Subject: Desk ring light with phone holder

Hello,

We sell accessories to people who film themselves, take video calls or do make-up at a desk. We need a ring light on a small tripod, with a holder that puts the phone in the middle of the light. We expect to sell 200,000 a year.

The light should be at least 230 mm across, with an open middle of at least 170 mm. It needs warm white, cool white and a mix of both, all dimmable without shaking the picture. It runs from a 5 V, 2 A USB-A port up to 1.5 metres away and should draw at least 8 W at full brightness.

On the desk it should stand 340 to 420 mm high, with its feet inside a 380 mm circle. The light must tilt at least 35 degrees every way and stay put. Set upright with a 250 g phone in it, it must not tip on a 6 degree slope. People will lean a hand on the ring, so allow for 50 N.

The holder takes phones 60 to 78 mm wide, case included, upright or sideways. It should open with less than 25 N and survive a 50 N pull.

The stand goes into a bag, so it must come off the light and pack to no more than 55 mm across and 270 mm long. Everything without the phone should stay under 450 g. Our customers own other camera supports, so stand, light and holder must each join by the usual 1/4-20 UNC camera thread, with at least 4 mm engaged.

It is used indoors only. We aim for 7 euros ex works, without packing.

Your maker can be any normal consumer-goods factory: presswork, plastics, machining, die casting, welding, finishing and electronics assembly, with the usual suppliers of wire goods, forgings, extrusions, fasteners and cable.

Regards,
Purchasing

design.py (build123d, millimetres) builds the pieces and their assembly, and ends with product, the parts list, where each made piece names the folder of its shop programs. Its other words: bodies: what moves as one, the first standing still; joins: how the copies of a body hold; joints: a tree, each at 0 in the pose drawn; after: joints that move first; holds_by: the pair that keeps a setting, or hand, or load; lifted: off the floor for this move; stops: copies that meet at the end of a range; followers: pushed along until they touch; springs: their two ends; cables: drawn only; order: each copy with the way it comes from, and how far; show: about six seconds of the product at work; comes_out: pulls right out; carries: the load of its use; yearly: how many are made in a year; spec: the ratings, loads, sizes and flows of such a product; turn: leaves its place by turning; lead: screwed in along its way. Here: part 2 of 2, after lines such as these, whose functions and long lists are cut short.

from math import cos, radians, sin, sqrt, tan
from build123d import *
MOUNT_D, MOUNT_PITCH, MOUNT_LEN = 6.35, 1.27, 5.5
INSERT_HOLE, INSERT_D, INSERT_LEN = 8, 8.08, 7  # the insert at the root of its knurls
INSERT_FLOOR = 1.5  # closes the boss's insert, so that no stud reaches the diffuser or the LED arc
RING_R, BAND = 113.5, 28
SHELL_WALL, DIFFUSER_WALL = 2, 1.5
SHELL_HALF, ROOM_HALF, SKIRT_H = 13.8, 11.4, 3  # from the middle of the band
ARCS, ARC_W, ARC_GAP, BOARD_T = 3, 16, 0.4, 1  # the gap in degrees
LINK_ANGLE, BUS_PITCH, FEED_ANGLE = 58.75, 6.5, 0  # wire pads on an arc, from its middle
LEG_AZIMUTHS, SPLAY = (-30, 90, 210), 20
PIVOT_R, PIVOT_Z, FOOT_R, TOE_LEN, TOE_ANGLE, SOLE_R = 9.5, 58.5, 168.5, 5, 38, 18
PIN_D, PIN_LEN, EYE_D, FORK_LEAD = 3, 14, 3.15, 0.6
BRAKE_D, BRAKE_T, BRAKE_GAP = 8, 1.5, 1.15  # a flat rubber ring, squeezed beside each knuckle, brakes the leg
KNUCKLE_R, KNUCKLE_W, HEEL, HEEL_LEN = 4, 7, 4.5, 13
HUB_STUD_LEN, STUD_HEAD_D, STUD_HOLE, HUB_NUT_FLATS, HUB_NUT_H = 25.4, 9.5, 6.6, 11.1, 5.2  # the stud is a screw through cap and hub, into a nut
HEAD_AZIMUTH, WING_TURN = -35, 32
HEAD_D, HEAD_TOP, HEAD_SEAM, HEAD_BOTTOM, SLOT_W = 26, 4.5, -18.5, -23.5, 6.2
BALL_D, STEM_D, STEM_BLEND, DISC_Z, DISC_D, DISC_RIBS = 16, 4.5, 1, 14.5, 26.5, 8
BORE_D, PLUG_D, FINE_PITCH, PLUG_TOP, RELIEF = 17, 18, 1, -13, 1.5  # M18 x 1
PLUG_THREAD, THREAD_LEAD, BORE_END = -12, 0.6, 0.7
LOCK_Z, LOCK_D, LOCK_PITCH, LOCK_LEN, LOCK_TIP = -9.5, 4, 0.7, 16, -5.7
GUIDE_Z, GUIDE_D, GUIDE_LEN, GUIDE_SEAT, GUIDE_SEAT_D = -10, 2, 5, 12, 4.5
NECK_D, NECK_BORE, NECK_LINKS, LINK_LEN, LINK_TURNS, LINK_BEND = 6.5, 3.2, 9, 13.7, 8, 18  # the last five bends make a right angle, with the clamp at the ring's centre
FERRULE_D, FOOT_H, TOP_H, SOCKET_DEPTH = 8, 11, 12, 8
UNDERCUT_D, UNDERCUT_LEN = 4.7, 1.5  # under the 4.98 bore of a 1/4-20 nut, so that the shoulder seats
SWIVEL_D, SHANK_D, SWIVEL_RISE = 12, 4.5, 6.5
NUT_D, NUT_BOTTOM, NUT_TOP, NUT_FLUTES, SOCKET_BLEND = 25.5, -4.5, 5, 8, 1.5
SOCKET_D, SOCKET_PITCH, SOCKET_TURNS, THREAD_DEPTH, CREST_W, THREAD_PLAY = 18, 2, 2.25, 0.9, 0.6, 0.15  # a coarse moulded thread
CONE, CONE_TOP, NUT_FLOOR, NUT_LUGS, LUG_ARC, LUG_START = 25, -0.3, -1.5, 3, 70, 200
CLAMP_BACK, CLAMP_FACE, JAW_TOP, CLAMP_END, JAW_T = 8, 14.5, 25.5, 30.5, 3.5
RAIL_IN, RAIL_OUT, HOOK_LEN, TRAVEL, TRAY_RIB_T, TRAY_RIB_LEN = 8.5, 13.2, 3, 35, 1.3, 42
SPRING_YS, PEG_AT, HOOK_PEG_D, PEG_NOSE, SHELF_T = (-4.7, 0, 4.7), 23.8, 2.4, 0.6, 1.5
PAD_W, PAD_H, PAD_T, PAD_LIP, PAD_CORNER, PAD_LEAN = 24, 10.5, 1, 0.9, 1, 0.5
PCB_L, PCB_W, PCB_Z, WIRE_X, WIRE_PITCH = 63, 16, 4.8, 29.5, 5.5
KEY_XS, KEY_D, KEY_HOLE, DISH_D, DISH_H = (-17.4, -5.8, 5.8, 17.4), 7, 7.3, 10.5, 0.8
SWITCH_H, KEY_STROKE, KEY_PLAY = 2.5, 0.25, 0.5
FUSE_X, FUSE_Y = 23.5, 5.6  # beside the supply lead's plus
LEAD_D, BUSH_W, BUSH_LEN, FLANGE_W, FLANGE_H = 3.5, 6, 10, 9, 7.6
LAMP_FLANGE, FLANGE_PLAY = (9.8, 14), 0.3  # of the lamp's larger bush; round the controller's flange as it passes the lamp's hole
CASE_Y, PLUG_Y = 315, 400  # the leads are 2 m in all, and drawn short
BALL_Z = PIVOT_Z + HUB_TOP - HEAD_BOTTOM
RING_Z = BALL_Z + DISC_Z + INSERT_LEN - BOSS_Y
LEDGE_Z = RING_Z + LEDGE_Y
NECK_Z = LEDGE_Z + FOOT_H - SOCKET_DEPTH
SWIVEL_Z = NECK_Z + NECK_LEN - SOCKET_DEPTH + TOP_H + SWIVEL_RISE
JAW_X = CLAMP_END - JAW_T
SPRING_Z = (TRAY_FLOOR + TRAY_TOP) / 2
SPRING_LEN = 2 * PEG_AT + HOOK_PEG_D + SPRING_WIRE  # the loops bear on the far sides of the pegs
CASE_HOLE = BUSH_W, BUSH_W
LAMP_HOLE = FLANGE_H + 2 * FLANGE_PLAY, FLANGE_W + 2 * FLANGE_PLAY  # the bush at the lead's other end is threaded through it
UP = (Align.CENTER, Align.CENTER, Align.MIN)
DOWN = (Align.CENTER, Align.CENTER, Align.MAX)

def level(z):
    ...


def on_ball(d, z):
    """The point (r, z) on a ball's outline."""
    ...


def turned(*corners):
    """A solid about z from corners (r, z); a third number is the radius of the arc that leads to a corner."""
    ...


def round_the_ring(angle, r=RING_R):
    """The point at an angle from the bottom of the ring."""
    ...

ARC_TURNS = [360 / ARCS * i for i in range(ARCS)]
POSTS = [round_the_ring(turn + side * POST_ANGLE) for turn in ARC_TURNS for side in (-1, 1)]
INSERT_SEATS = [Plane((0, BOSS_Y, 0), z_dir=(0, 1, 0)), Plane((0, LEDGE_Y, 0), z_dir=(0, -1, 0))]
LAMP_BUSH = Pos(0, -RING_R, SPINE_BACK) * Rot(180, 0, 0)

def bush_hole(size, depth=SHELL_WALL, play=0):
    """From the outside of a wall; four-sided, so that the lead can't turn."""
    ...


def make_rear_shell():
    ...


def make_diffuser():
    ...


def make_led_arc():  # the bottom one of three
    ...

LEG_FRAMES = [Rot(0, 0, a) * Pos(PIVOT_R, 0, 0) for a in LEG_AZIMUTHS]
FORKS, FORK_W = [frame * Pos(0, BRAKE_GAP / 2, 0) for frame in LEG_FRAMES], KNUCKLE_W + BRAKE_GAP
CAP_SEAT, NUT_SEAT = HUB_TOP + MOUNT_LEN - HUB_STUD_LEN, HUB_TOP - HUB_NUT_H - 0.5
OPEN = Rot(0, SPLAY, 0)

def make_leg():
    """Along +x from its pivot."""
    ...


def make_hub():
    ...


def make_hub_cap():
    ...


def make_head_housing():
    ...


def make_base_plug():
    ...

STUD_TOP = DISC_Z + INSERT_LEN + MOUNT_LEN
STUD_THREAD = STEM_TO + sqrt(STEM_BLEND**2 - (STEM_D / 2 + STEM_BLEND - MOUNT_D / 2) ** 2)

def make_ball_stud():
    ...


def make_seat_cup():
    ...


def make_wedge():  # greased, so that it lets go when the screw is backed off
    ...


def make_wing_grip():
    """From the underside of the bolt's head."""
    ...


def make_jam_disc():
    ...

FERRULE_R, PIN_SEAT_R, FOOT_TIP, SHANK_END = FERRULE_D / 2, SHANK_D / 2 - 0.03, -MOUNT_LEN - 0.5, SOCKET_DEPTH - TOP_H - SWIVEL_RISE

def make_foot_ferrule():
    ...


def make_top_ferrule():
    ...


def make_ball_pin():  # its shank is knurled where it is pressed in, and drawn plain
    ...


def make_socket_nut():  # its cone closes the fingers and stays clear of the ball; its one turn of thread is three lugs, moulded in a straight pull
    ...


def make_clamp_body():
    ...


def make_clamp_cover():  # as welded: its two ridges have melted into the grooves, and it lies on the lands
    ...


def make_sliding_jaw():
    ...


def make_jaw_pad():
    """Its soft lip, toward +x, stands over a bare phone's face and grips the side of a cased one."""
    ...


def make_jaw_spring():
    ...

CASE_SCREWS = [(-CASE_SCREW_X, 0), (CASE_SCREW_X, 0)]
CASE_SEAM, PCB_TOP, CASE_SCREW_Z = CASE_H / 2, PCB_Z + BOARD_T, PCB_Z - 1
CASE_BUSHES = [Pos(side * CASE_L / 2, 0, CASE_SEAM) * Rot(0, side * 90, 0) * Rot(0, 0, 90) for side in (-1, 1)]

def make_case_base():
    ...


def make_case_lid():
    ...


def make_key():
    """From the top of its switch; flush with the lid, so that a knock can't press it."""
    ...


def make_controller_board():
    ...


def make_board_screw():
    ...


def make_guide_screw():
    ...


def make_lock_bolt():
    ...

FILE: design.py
def make_hub_stud():
    r, head = MOUNT_D / 2, MOUNT_D / 2
    with BuildPart() as screw:
        add(turned((0, -HUB_STUD_LEN), (r - 0.45, -HUB_STUD_LEN), (r, 0.45 - HUB_STUD_LEN), (r, 0), (STUD_HEAD_D / 2, 0), (STUD_HEAD_D / 2, head - 0.4), (STUD_HEAD_D / 2 - 0.4, head), (0, head)))
        with BuildSketch(level(head)):
            RegularPolygon(1.6, 6, major_radius=False)
        extrude(amount=-2.4, mode=Mode.SUBTRACT)
    return screw.part

def make_hub_nut():
    with BuildPart() as nut:
        with BuildSketch():
            RegularPolygon(HUB_NUT_FLATS / 2, 6, major_radius=False)
        extrude(amount=3.6)
        Cylinder(HUB_NUT_FLATS / 2 - 0.3, HUB_NUT_H, align=UP)
        Cylinder(MOUNT_D / 2, HUB_NUT_H, align=UP, mode=Mode.SUBTRACT)
    return nut.part


def make_pivot_pin():
    r = PIN_D / 2
    return turned((0, 0), (r - 0.3, 0), (r, 0.3), (r, PIN_LEN - 0.3), (r - 0.3, PIN_LEN), (0, PIN_LEN))


def make_friction_ring():
    return turned((PIN_D / 2, 0), (BRAKE_D / 2, 0), (BRAKE_D / 2, BRAKE_T), (PIN_D / 2, BRAKE_T))


def make_insert():  # its knurls, 8.5 across, lie in the melted plastic and are not drawn
    r = INSERT_D / 2
    return turned((MOUNT_D / 2, 0), (r, 0), (r, 3.1), (r - 0.3, 3.1), (r - 0.3, 3.9), (r, 3.9), (r, INSERT_LEN), (MOUNT_D / 2, INSERT_LEN))


def make_blind_insert():  # its closed end is plain, and leads it into the hole
    with BuildPart() as insert:
        add(make_insert())
        with Locations((0, 0, INSERT_LEN)):
            Cylinder(INSERT_HOLE / 2 - 0.1, INSERT_FLOOR, align=UP)
    return insert.part


def make_gooseneck():  # one wound tube, drawn in nine lengths so that it bends, with rings for its turns
    r, bore, pitch = NECK_D / 2, NECK_BORE / 2, LINK_LEN / LINK_TURNS
    nose, mouth = sqrt(r * r - bore * bore), on_ball(NECK_D, 1.1)
    turns = [c for i in range(1, LINK_TURNS) for c in ((r, (i + 0.1) * pitch), (r - 0.25, (i + 0.3) * pitch), (r, (i + 0.5) * pitch))]
    return turned((bore, nose), (*mouth, r), (r, mouth[1]), *turns, (r, LINK_LEN), (bore, LINK_LEN + nose, -r))


def strain_relief(hole, flange):
    """From the outside of its wall, the tail toward +z. The flange inside takes a pull, the four-sided neck a twist."""
    r, bore = hole[0] / 2, LEAD_D / 2
    with BuildPart() as bush:
        add([turned((0, 0), (r + 0.6, 0), (r + 0.6, 0.6), (r - 0.2, 2), (bore + 0.6, BUSH_LEN), (0, BUSH_LEN)), bush_hole(hole, play=0.04)])
        with BuildSketch(level(-SHELL_WALL)):
            RectangleRounded(*flange, 1)
        extrude(amount=-2)
        Cylinder(bore, 2 * BUSH_LEN, mode=Mode.SUBTRACT)
    return bush.part


def make_cable_bush():  # laid in the controller's split seats
    return strain_relief(CASE_HOLE, (FLANGE_W, FLANGE_H))


def make_lamp_bush():  # drawn home from inside, after its lead, until the collar snaps out behind the shell
    return strain_relief(LAMP_HOLE, LAMP_FLANGE)


def make_switch_body():
    with BuildPart() as body:
        Box(4.2, 3.2, 1.8, align=UP)
        with Locations((0, 0, 1.8)):
            Cylinder(1.15, 0.5 + KEY_STROKE, align=DOWN, mode=Mode.SUBTRACT)
    return body.part


def make_switch_button():
    return turned((0, 1.3), (1.1, 1.3), (1.1, SWITCH_H), (0, SWITCH_H))


def make_fuse():
    with BuildPart() as fuse:
        Box(4.5, 3.2, 1, align=UP)
    return fuse.part


def make_usb_plug():
    """Along +x from the lead; the shell is USB type A, 12 x 4.5."""
    with BuildPart() as plug:
        with BuildSketch(Plane.YZ.offset(8)):
            RectangleRounded(16, 8, 2.5)
        extrude(amount=20)
        with Locations(Rot(0, 90, 0)):
            Cone(2.4, 3.4, 8, align=UP)
        with Locations((28, 0, 0)):
            Box(12, 12, 4.5, align=(Align.MIN, Align.CENTER, Align.CENTER))
        with Locations((31, 0, 0)):
            Box(9, 11.4, 1.95, align=(Align.MIN, Align.CENTER, Align.MIN), mode=Mode.SUBTRACT)
    return plug.part


# ---------------------------------------------------------------- Places
HUB = Pos(0, 0, PIVOT_Z)
HEAD = Pos(0, 0, BALL_Z) * Rot(0, 0, HEAD_AZIMUTH)
WING = HEAD * Pos(LOCK_TIP - LOCK_LEN, 0, LOCK_Z) * Rot(0, -90, 0) * Rot(0, 0, -WING_TURN)
DISC = Pos(0, 0, BALL_Z + DISC_Z)
LAMP = Pos(0, 0, RING_Z) * Rot(90, 0, 0)
LINKS = [Pos(0, 0, NECK_Z + i * LINK_LEN) for i in range(NECK_LINKS)]
CLAMP = Pos(0, 0, SWIVEL_Z)
CASE = Pos(0, CASE_Y, 0) * Rot(0, 0, 90)
PLUG = Pos(0, PLUG_Y, 4) * Rot(0, 0, 90)
SWITCHES = [CASE * Pos(x, 0, PCB_TOP) for x in KEY_XS]
BUSHES = [LAMP * LAMP_BUSH, *[CASE * place for place in CASE_BUSHES]]

if __name__ == "__main__":
    leg, pin, insert, arc, screw, bush = make_leg(), make_pivot_pin(), make_insert(), make_led_arc(), make_board_screw(), make_cable_bush()
    neck, spring, pad, key, switch, button = make_gooseneck(), make_jaw_spring(), make_jaw_pad(), make_key(), make_switch_body(), make_switch_button()
    assembly = Compound(children=[
        HUB * make_hub(),  # Hub-1
        HUB * make_hub_cap(),  # Hub cap-1
        HUB * Pos(0, 0, CAP_SEAT) * Rot(180, 0, 0) * make_hub_stud(),  # Hub stud-1
        HUB * Pos(0, 0, NUT_SEAT) * make_hub_nut(),  # Hub nut-1
        *[HUB * frame * OPEN * leg for frame in LEG_FRAMES],  # Leg
        *[HUB * frame * Pos(0, PIN_LEN / 2, 0) * Rot(90, 0, 0) * pin for frame in FORKS],  # Pivot pin
        *[HUB * frame * Pos(0, (KNUCKLE_W + BRAKE_GAP - BRAKE_T) / 2, 0) * Rot(-90, 0, 0) * make_friction_ring() for frame in LEG_FRAMES],  # Friction ring
        HEAD * make_base_plug(),  # Base plug-1
        HEAD * make_head_housing(),  # Head housing-1
        HEAD * make_wedge(),  # Wedge-1
        HEAD * make_seat_cup(),  # Seat cup-1
        HEAD * make_ball_stud(),  # Ball stud-1
        HEAD * Pos(GUIDE_SEAT, 0, GUIDE_Z) * Rot(0, 90, 0) * make_guide_screw(),  # Guide screw-1
        WING * make_lock_bolt(),  # Lock bolt-1
        WING * make_wing_grip(),  # Wing grip-1
        DISC * make_jam_disc(),  # Jam disc-1
        DISC * insert,  # Insert-1
        LAMP * make_rear_shell(),  # Rear shell-1
        LAMP * INSERT_SEATS[0].location * make_blind_insert(),  # Blind insert-1
        LAMP * INSERT_SEATS[1].location * insert,  # Insert-2
        *[LAMP * Rot(0, 0, turn) * arc for turn in ARC_TURNS],  # LED arc
        *[LAMP * Pos(x, y, BOARD_T) * screw for x, y in POSTS],  # Board screw
        LAMP * make_diffuser(),  # Diffuser-1
        Pos(0, 0, LEDGE_Z) * make_foot_ferrule(),  # Foot ferrule-1
        *[place * neck for place in LINKS[::2]],  # Gooseneck
        *[place * neck for place in LINKS[1::2]],  # Gooseneck link
        CLAMP * Pos(0, 0, -SWIVEL_RISE - TOP_H) * make_top_ferrule(),  # Top ferrule-1
        CLAMP * make_ball_pin(),  # Ball pin-1
        CLAMP * make_socket_nut(),  # Socket nut-1
        CLAMP * make_clamp_body(),  # Clamp body-1
        CLAMP * make_clamp_cover(),  # Clamp cover-1
        CLAMP * make_sliding_jaw(),  # Sliding jaw-1
        *[CLAMP * Pos(-SPRING_LEN / 2, y, SPRING_Z) * Rot(90, 90, 0) * spring for y in SPRING_YS],  # Jaw spring
        *[CLAMP * Rot(0, 0, turn) * Pos(JAW_X + 0.05, 0, JAW_TOP - PAD_H / 2) * Rot(0, PAD_LEAN - 90, 0) * pad for turn in (180, 0)],  # Jaw pad
        CASE * make_case_base(),  # Case base-1
        CASE * make_case_lid(),  # Case lid-1
        CASE * Pos(0, 0, PCB_Z) * make_controller_board(),  # Controller board-1
        CASE * Pos(FUSE_X, FUSE_Y, PCB_TOP) * make_fuse(),  # Fuse-1
        *[place * switch for place in SWITCHES],  # Switch body
        *[place * button for place in SWITCHES],  # Switch button
        *[place * Pos(0, 0, SWITCH_H) * key for place in SWITCHES],  # Key
        *[CASE * Pos(x, y, CASE_SCREW_Z) * Rot(180, 0, 0) * screw for x, y in CASE_SCREWS],  # Board screw
        BUSHES[0] * make_lamp_bush(),  # Lamp bush-1
        *[place * bush for place in BUSHES[1:]],  # Cable bush
        PLUG * make_usb_plug(),  # USB plug-1
    ])


def at(place, x=0, y=0, z=0):
    return list((place * Pos(x, y, z)).position)


def way(place, x=0, y=0, z=0):
    return list((place * Pos(x, y, z)).position - place.position)


def copies(name, first, last):
    return [f"{name}-{i}" for i in range(first, last + 1)]


def made(name, material, finish, **more):
    return {name: {"folder": name.lower().replace(" ", "_"), "material": material, "finish": finish, **more}}


def thread(male, start, end, d=MOUNT_D, pitch=MOUNT_PITCH):
    return {"male": male, "d": d, "pitch": pitch, "from": start, "to": end}


def axial(male, z0, z1, *size):
    return thread(male, [0, 0, z0], [0, 0, z1], *size)


def turns(length, pitch):
    """The degrees that move a screw so far."""
    return round(360 * length / pitch)


def put(names, side, travel):
    return {"put": names.split(", ") if isinstance(names, str) else names, "from": side, "travel": travel}


def core(finish, *through, d=1.2):
    return {"d": d, "finish": finish, "through": list(through)}


BLACK = "black plastic"
DISC_RUN = turns(DISC_Z - sqrt(BALL_D**2 - MOUNT_D**2) / 2, MOUNT_PITCH) - 5  # down to the ball
NECK = [f"{('Gooseneck', 'Gooseneck link')[i % 2]}-{i // 2 + 1}" for i in range(NECK_LINKS)]
ABOVE, BELOW, FRONT, BEHIND = [0, 0, 1], [0, 0, -1], [0, -1, 0], [0, 1, 0]
LEAD_WAY = [["lamp", at(BUSHES[0], z=-4), BEHIND], ["lamp", at(BUSHES[0], z=BUSH_LEN), BEHIND], ["frame", [0, 45, 95], [0, 0.4, -1]], ["frame", [0, 110, 31], [0, 1, -0.4]],
            ["frame", [0, 205, 3], BEHIND], ["frame", at(BUSHES[1], z=BUSH_LEN), BEHIND], ["frame", at(BUSHES[1], z=-4), BEHIND]]

SUPPLY_WAY = [["frame", at(BUSHES[2], z=-4), BEHIND], ["frame", at(BUSHES[2], z=BUSH_LEN), BEHIND], ["frame", at(PLUG, 1), BEHIND]]
BUSES = {-1: "white plastic", 1: "yellow plastic", 0: "red plastic"}  # cool return, warm return, plus

def arc_pad(angle, bus, side):
    return ["lamp", at(LAMP, *round_the_ring(angle, RING_R + bus * BUS_PITCH), BOARD_T / 2), side]


def controller_pad(end, row, side):
    return ["frame", at(CASE, end * WIRE_X, row * WIRE_PITCH, PCB_TOP - BOARD_T / 2), side]


product = {
    "name": "Desktop ring light with phone holder and tripod",
    "yearly": 200000,
    "pieces": {
        **made("Rear shell", "ABS", BLACK), **made("Diffuser", "PC", "opal white plastic"), **made("LED arc", "FR4", "white plastic"),
        **made("Hub", "PA6-GF30", BLACK), **made("Hub cap", "PA6-GF30", BLACK), **made("Leg", "PA6-GF30", BLACK),
        **made("Head housing", "aluminium 6061-T6", "black anodised", threads=[axial(False, HEAD_SEAM, PLUG_THREAD, PLUG_D, FINE_PITCH)]),
        **made("Base plug", "aluminium 6061-T6", "black anodised", threads=[axial(True, HEAD_SEAM + RELIEF, PLUG_TOP, PLUG_D, FINE_PITCH), axial(False, HEAD_BOTTOM, PLUG_TOP)]),
        **made("Ball stud", "cold-heading steel C10C", "nickel", threads=[axial(True, STUD_THREAD, STUD_TOP)]),
        **made("Seat cup", "acetal (POM)", BLACK), **made("Wedge", "zinc", "zinc"), **made("Wing grip", "PA6-GF30", BLACK), **made("Jam disc", "ABS", BLACK),
        **made("Foot ferrule", "cold-heading steel C10C", "blackened steel", threads=[axial(True, FOOT_TIP, -UNDERCUT_LEN)]),
        **made("Top ferrule", "cold-heading steel C10C", "blackened steel"), **made("Ball pin", "cold-heading steel C10C", "nickel"),
        **made("Socket nut", "ABS", BLACK), **made("Clamp body", "ABS", BLACK),
        **made("Clamp cover", "ABS", BLACK, set=True), **made("Sliding jaw", "ABS", BLACK), **made("Jaw spring", "spring steel", "steel"), **made("Jaw pad", "TPU", "grey rubber"),
        **made("Case base", "ABS", BLACK), **made("Case lid", "ABS", BLACK), **made("Key", "ABS", "dark grey plastic"), **made("Controller board", "FR4", "green plastic"),
        "Hub stud": {"bought": "low head socket cap screw 1/4-20 UNC x 1", "material": "steel", "finish": "blackened steel", "threads": [axial(True, 0, -HUB_STUD_LEN)]},
        "Hub nut": {"bought": "thin nylon-insert lock nut 1/4-20 UNC", "material": "steel", "finish": "zinc steel", "threads": [axial(False, 0, HUB_NUT_H)]},
        "Insert": {"bought": "knurled brass heat-set insert 1/4-20 UNC x 7, for a hole of 8", "material": "brass", "finish": "brass", "threads": [axial(False, 0, INSERT_LEN)]},
        "Blind insert": {"bought": "knurled brass heat-set insert 1/4-20 UNC x 8.5, closed end, for a hole of 8", "material": "brass", "finish": "brass", "threads": [axial(False, 0, INSERT_LEN)]},
        "Board screw": {"bought": "TAPPING 2.2x6.5", "finish": "blackened steel"},
        "Guide screw": {"bought": "ISO7045 M2x5", "finish": "blackened steel"}, "Lock bolt": {"bought": "ISO4017 M4x16", "finish": "blackened steel"},
        "Pivot pin": {"bought": "ISO2338 3x14"}, "Friction ring": {"bought": "flat rubber washer 3 x 8 x 1.5, 70 Shore A", "material": "rubber NBR", "finish": "black rubber"},
        **{name: {"bought": "gooseneck tube 6.5 x 126, wound steel, holds 0.8 N m", "material": "steel", "finish": "black paint", "grams": 2.3} for name in ("Gooseneck", "Gooseneck link")},
        "Cable bush": {"bought": "strain relief, moulded on the 3.5 mm lead", "material": "TPE", "finish": "black rubber"},
        "Lamp bush": {"bought": "snap-in strain relief, moulded on the 3.5 mm lead", "material": "TPE", "finish": "black rubber"},
        "Switch body": {"bought": "tactile switch 4.2 x 3.2 x 2.5, 1.6 N, 12 V 50 mA", "finish": "steel", "grams": 0.05},
        "Switch button": {"bought": "tactile switch 4.2 x 3.2 x 2.5, 1.6 N, 12 V 50 mA", "finish": BLACK, "grams": 0.01},
        "Fuse": {"bought": "resettable fuse 1812, 6 V, holds 2.6 A, at most 0.08 ohm", "finish": BLACK, "grams": 0.05},
        "USB plug": {"bought": "USB-A plug 5 V 2 A, moulded on its lead", "material": "PVC", "finish": BLACK, "grams": 6},
    },
    "bodies": {
        "frame": ["Hub-1"],  # with the wedge and the cup, which follow the wing screw by some tenths
        **{f"leg {i}": [f"Leg-{i}"] for i in (1, 2, 3)},
        "wing screw": ["Lock bolt-1", "Wing grip-1"],
        "ball": ["Ball stud-1"], "disc": ["Jam disc-1", "Insert-1"],
        "lamp": ["Rear shell-1", "Diffuser-1", "Lamp bush-1", "Foot ferrule-1", NECK[0], "Blind insert-1", "Insert-2", *copies("LED arc", 1, 3), *copies("Board screw", 1, 6)],
        **{f"neck {i}": [NECK[i - 1]] for i in range(2, NECK_LINKS)}, f"neck {NECK_LINKS}": [NECK[-1], "Top ferrule-1", "Ball pin-1"],
        "clamp": ["Clamp body-1", "Clamp cover-1", "Jaw pad-1", *copies("Jaw spring", 1, 3)], "nut": ["Socket nut-1"], "jaw": ["Sliding jaw-1", "Jaw pad-2"],
        **{f"key {i}": [f"Key-{i}"] for i in (1, 2, 3, 4)}, **{f"switch {i}": [f"Switch button-{i}"] for i in (1, 2, 3, 4)},
    },
    "joins": [
        ["Wing grip-1", "Lock bolt-1", "overmould"], ["Jam disc-1", "Insert-1", "overmould"],
        ["Blind insert-1", "Rear shell-1", "press"], ["Insert-2", "Rear shell-1", "press"],  # melted in with a hot tip; the knurls carry the torque, not the fit
        ["Base plug-1", "Head housing-1", "glue"],  # thread locker, so that the head unscrews from the hub in one piece
        ["Diffuser-1", "Rear shell-1", "snap"], ["Lamp bush-1", "Rear shell-1", "snap"],
        ["Foot ferrule-1", NECK[0], "crimp"], ["Top ferrule-1", NECK[-1], "crimp"], ["Ball pin-1", "Top ferrule-1", "press"],  # the ferrules are drawn before the crimps dent them
        ["Clamp cover-1", "Clamp body-1", "weld"], ["Jaw pad-1", "Clamp body-1", "glue"], ["Jaw pad-2", "Sliding jaw-1", "glue"],
        *[[name, "Controller board-1", "solder"] for name in [*copies("Switch body", 1, 4), "Fuse-1"]],
    ],
    "joints": [
        *[{"name": f"fold {i}", "type": "hinge", "on": "frame", "moves": f"leg {i}", "at": at(HUB * frame), "axis": way(frame, y=1), "range": [0, 90 - SPLAY],
           "lifted": True, "holds_by": [f"Friction ring-{i}", f"Leg-{i}"]} for i, frame in enumerate(LEG_FRAMES, 1)],
        {"name": "lock", "type": "screw", "on": "frame", "moves": "wing screw", "at": at(WING), "axis": way(WING, z=1), "pitch": LOCK_PITCH,
         "range": [0, turns(HEAD_D / 2 + LOCK_TIP, LOCK_PITCH)], "comes_out": True},
        {"name": "head", "type": "ball", "on": "frame", "moves": "ball", "at": at(HEAD), "axis": way(HEAD, y=1),
         "range": {"tilt": [-40, 40], "lean": [-180, 180], "turn": [-40, 90]},  # lean pans the lamp; turn lays the stem in the slot
         "after": {"lock": 180, "face": 90 + HEAD_AZIMUTH}, "holds_by": ["Seat cup-1", "Ball stud-1"]},
        {"name": "disc", "type": "screw", "on": "ball", "moves": "disc", "at": at(DISC), "axis": BELOW, "pitch": MOUNT_PITCH, "range": [0, DISC_RUN]},
        {"name": "face", "type": "screw", "on": "ball", "moves": "lamp", "at": at(DISC), "axis": ABOVE, "pitch": MOUNT_PITCH,
         "range": [0, turns(MOUNT_LEN, MOUNT_PITCH)], "comes_out": True, "holds_by": ["Insert-1", "Blind insert-1"]},
        *[{"name": f"bend {i}", "type": "ball", "on": f"neck {i}" if i > 1 else "lamp", "moves": f"neck {i + 1}", "at": at(LINKS[i]), "axis": ABOVE,
           "range": {"tilt": [-LINK_BEND, LINK_BEND], "lean": [-LINK_BEND, LINK_BEND], "turn": [-2, 2]}, "holds_by": NECK[i - 1:i + 1]}
          for i in range(1, NECK_LINKS)],  # the neck stays as it is bent, held by the friction of its turns
        {"name": "swivel", "type": "ball", "on": f"neck {NECK_LINKS}", "moves": "clamp", "at": at(CLAMP), "axis": ABOVE, "range": {"tilt": [-20, 20], "lean": [-20, 20], "turn": [-180, 180]},
         "after": {"nut": 90}, "holds_by": ["Clamp body-1", "Ball pin-1"]},
        {"name": "nut", "type": "screw", "on": "clamp", "moves": "nut", "at": at(CLAMP), "axis": BELOW, "pitch": SOCKET_PITCH, "range": [0, turns(NUT_TOP - CONE_TOP, SOCKET_PITCH)], "comes_out": True},
        {"name": "jaw", "type": "slide", "on": "clamp", "moves": "jaw", "at": at(CLAMP, z=SPRING_Z), "axis": [1, 0, 0], "range": [0, TRAVEL]},
        *[{"name": f"{name} {i}", "type": "slide", "on": "frame", "moves": f"{name} {i}", "at": at(place), "axis": BELOW, "range": [start, KEY_STROKE]}
          for name, start in (("key", -KEY_PLAY), ("switch", 0)) for i, place in enumerate(SWITCHES, 1)],
    ],
    "followers": [{"joint": f"switch {i}", "between": [f"Switch button-{i}", f"Key-{i}"], "toward": -1} for i in (1, 2, 3, 4)],
    "stops": [
        *[{"joint": f"fold {i}", "at": end, "between": [f"Leg-{i}", name]} for i in (1, 2, 3) for end, name in ((0, "Hub-1"), (90 - SPLAY, "Hub cap-1"))],
        *[{"joint": "jaw", "at": end, "between": ["Sliding jaw-1", "Clamp body-1"]} for end in (0, TRAVEL)],
        *[stop for i in (1, 2, 3, 4) for stop in ({"joint": f"key {i}", "at": -KEY_PLAY, "between": [f"Key-{i}", "Case lid-1"]},
                                                  {"joint": f"switch {i}", "at": KEY_STROKE, "between": [f"Switch button-{i}", f"Switch body-{i}"]})],
    ],
    "springs": [{"copy": f"Jaw spring-{i}", "from": ["clamp", at(CLAMP, -SPRING_LEN / 2, y, SPRING_Z)], "to": ["jaw", at(CLAMP, SPRING_LEN / 2, y, SPRING_Z)]}
                for i, y in enumerate(SPRING_YS, 1)],
    "cables": [
        core("black rubber", *LEAD_WAY, d=LEAD_D), core("black rubber", *SUPPLY_WAY, d=LEAD_D),
        *[core(colour, arc_pad(FEED_ANGLE, bus, BEHIND), *LEAD_WAY, controller_pad(-1, row, BELOW)) for row, (bus, colour) in enumerate(BUSES.items(), -1)],
        *[core(colour, controller_pad(1, row, ABOVE), *SUPPLY_WAY) for row, colour in ((1, "red plastic"), (-1, BLACK))],
        *[core("tin", arc_pad(side * LINK_ANGLE, bus, FRONT), arc_pad(side * (360 / ARCS - LINK_ANGLE), bus, BEHIND), d=0.7) for side in (-1, 1) for bus in BUSES],
    ],
    "order": [  # both leads and the arcs' links are soldered, and the lamp is tried, before diffuser and case go on
        {"put": ["Hub cap-1"]},
        *[step for i in (1, 2, 3) for step in (
            {"group": f"leg {i}", "steps": [{"put": [f"Leg-{i}"]}, *[put(f"{name}-{i}", way(FORKS[i - 1], y=1), 15) for name in ("Pivot pin", "Friction ring")]]}, put(f"@leg {i}", ABOVE, 15))],
        put("Hub-1", ABOVE, 15), put("Hub nut-1", ABOVE, 10), put("Hub stud-1", BELOW, 30),
        {"group": "head", "steps": [
            {"put": ["Head housing-1"]}, put("Ball stud-1", BELOW, 50), put("Seat cup-1", BELOW, 20), put("Guide screw-1", way(HEAD, x=1), 10), put("Wedge-1", BELOW, 20), put("Base plug-1", BELOW, 10),
            {"group": "wing screw", "steps": [{"put": ["Lock bolt-1"]}, put("Wing grip-1", way(WING, z=1), 10)]}, put("@wing screw", way(HEAD, x=-1), 12),
            {"group": "disc", "steps": [{"put": ["Insert-1"]}, put("Jam disc-1", BELOW, 10)]}, put("@disc", ABOVE, 15)]},
        put("@head", ABOVE, 10),
        {"group": "lamp", "steps": [
            {"put": ["Rear shell-1"]}, put("Blind insert-1", BELOW, 10), put("Insert-2", ABOVE, 10),
            put("Lamp bush-1", FRONT, 35),  # its lead goes through the hole first, led by Cable bush-1
            put(copies("LED arc", 1, 3), FRONT, 15), put(copies("Board screw", 1, 6), FRONT, 20), put("Diffuser-1", FRONT, 15)]},
        put("@lamp", ABOVE, 10),
        {"group": "holder", "steps": [
            {"put": NECK}, put("Foot ferrule-1", BELOW, 10),
            {"group": "swivel", "steps": [{"put": ["Top ferrule-1"]}, put("Ball pin-1", ABOVE, 10)]}, put("@swivel", ABOVE, 10),
            {"group": "clamp", "steps": [{"put": ["Clamp body-1"]}, put("Sliding jaw-1", ABOVE, 20), put(copies("Jaw spring", 1, 3), ABOVE, 20), put("Clamp cover-1", ABOVE, 20),
                                         put("Jaw pad-1", [1, 0, 0], 10), put("Jaw pad-2", [-1, 0, 0], 10)]},
            put("@clamp", ABOVE, 10), {"put": ["Socket nut-1"], "path": [[0, 0, CONE_TOP - NUT_TOP], [0, 0, -160]], "lead": SOCKET_PITCH, "at": at(CLAMP)}]},
        put("@holder", ABOVE, 10),
        {"group": "controller", "steps": [
            {"put": ["Case lid-1"]}, put(copies("Key", 1, 4), BELOW, 10),
            {"group": "board", "steps": [{"put": ["Controller board-1"]}, put("Fuse-1", ABOVE, 5), *[put(f"Switch body-{i}, Switch button-{i}", ABOVE, 5) for i in (1, 2, 3, 4)]]}, put("@board", BELOW, 10),
            put(copies("Cable bush", 1, 2), BELOW, 10), put("Case base-1", BELOW, 10), put(copies("Board screw", 7, 8), BELOW, 12)]},
        put("@controller", ABOVE, 20), put("USB plug-1", ABOVE, 20),
    ],
    "show": [
        {"move": {**{f"bend {i}.lean": -LINK_BEND for i in range(NECK_LINKS - 90 // LINK_BEND, NECK_LINKS)}, "jaw": 22}, "seconds": 1.5}, {"move": {"key 1": KEY_STROKE}, "seconds": 0.3}, {"light": True, "seconds": 0.5}, {"move": {"key 1": 0, "lock": 180}, "seconds": 0.7},
        {"move": {"head.lean": 30, "head.tilt": 10}, "seconds": 1.5}, {"move": {"head.lean": 0, "head.tilt": 0}, "seconds": 1}, {"move": {"lock": 0}, "seconds": 0.5},
    ],
    "carries": [{"on": ["Clamp cover-1"], "newtons": 2.5}],
    "spec": {"volts": 5, "watts": 9, "size": [None, None, 382], "mates": [["Base plug-1", "1/4-20"], ["Ball stud-1", "1/4-20"], ["Foot ferrule-1", "1/4-20"]],
             "loads": [{"on": "Rear shell-1", "newtons": 50, "way": BELOW, "at": at(LAMP, y=RING_R + SHELL_HALF)},  # a hand leans on the ring
                       {"joint": "jaw", "newtons": 50},  # two hands pull the jaw against its stop
                       {"joint": "lock", "newton_metres": 0.8}]},
}
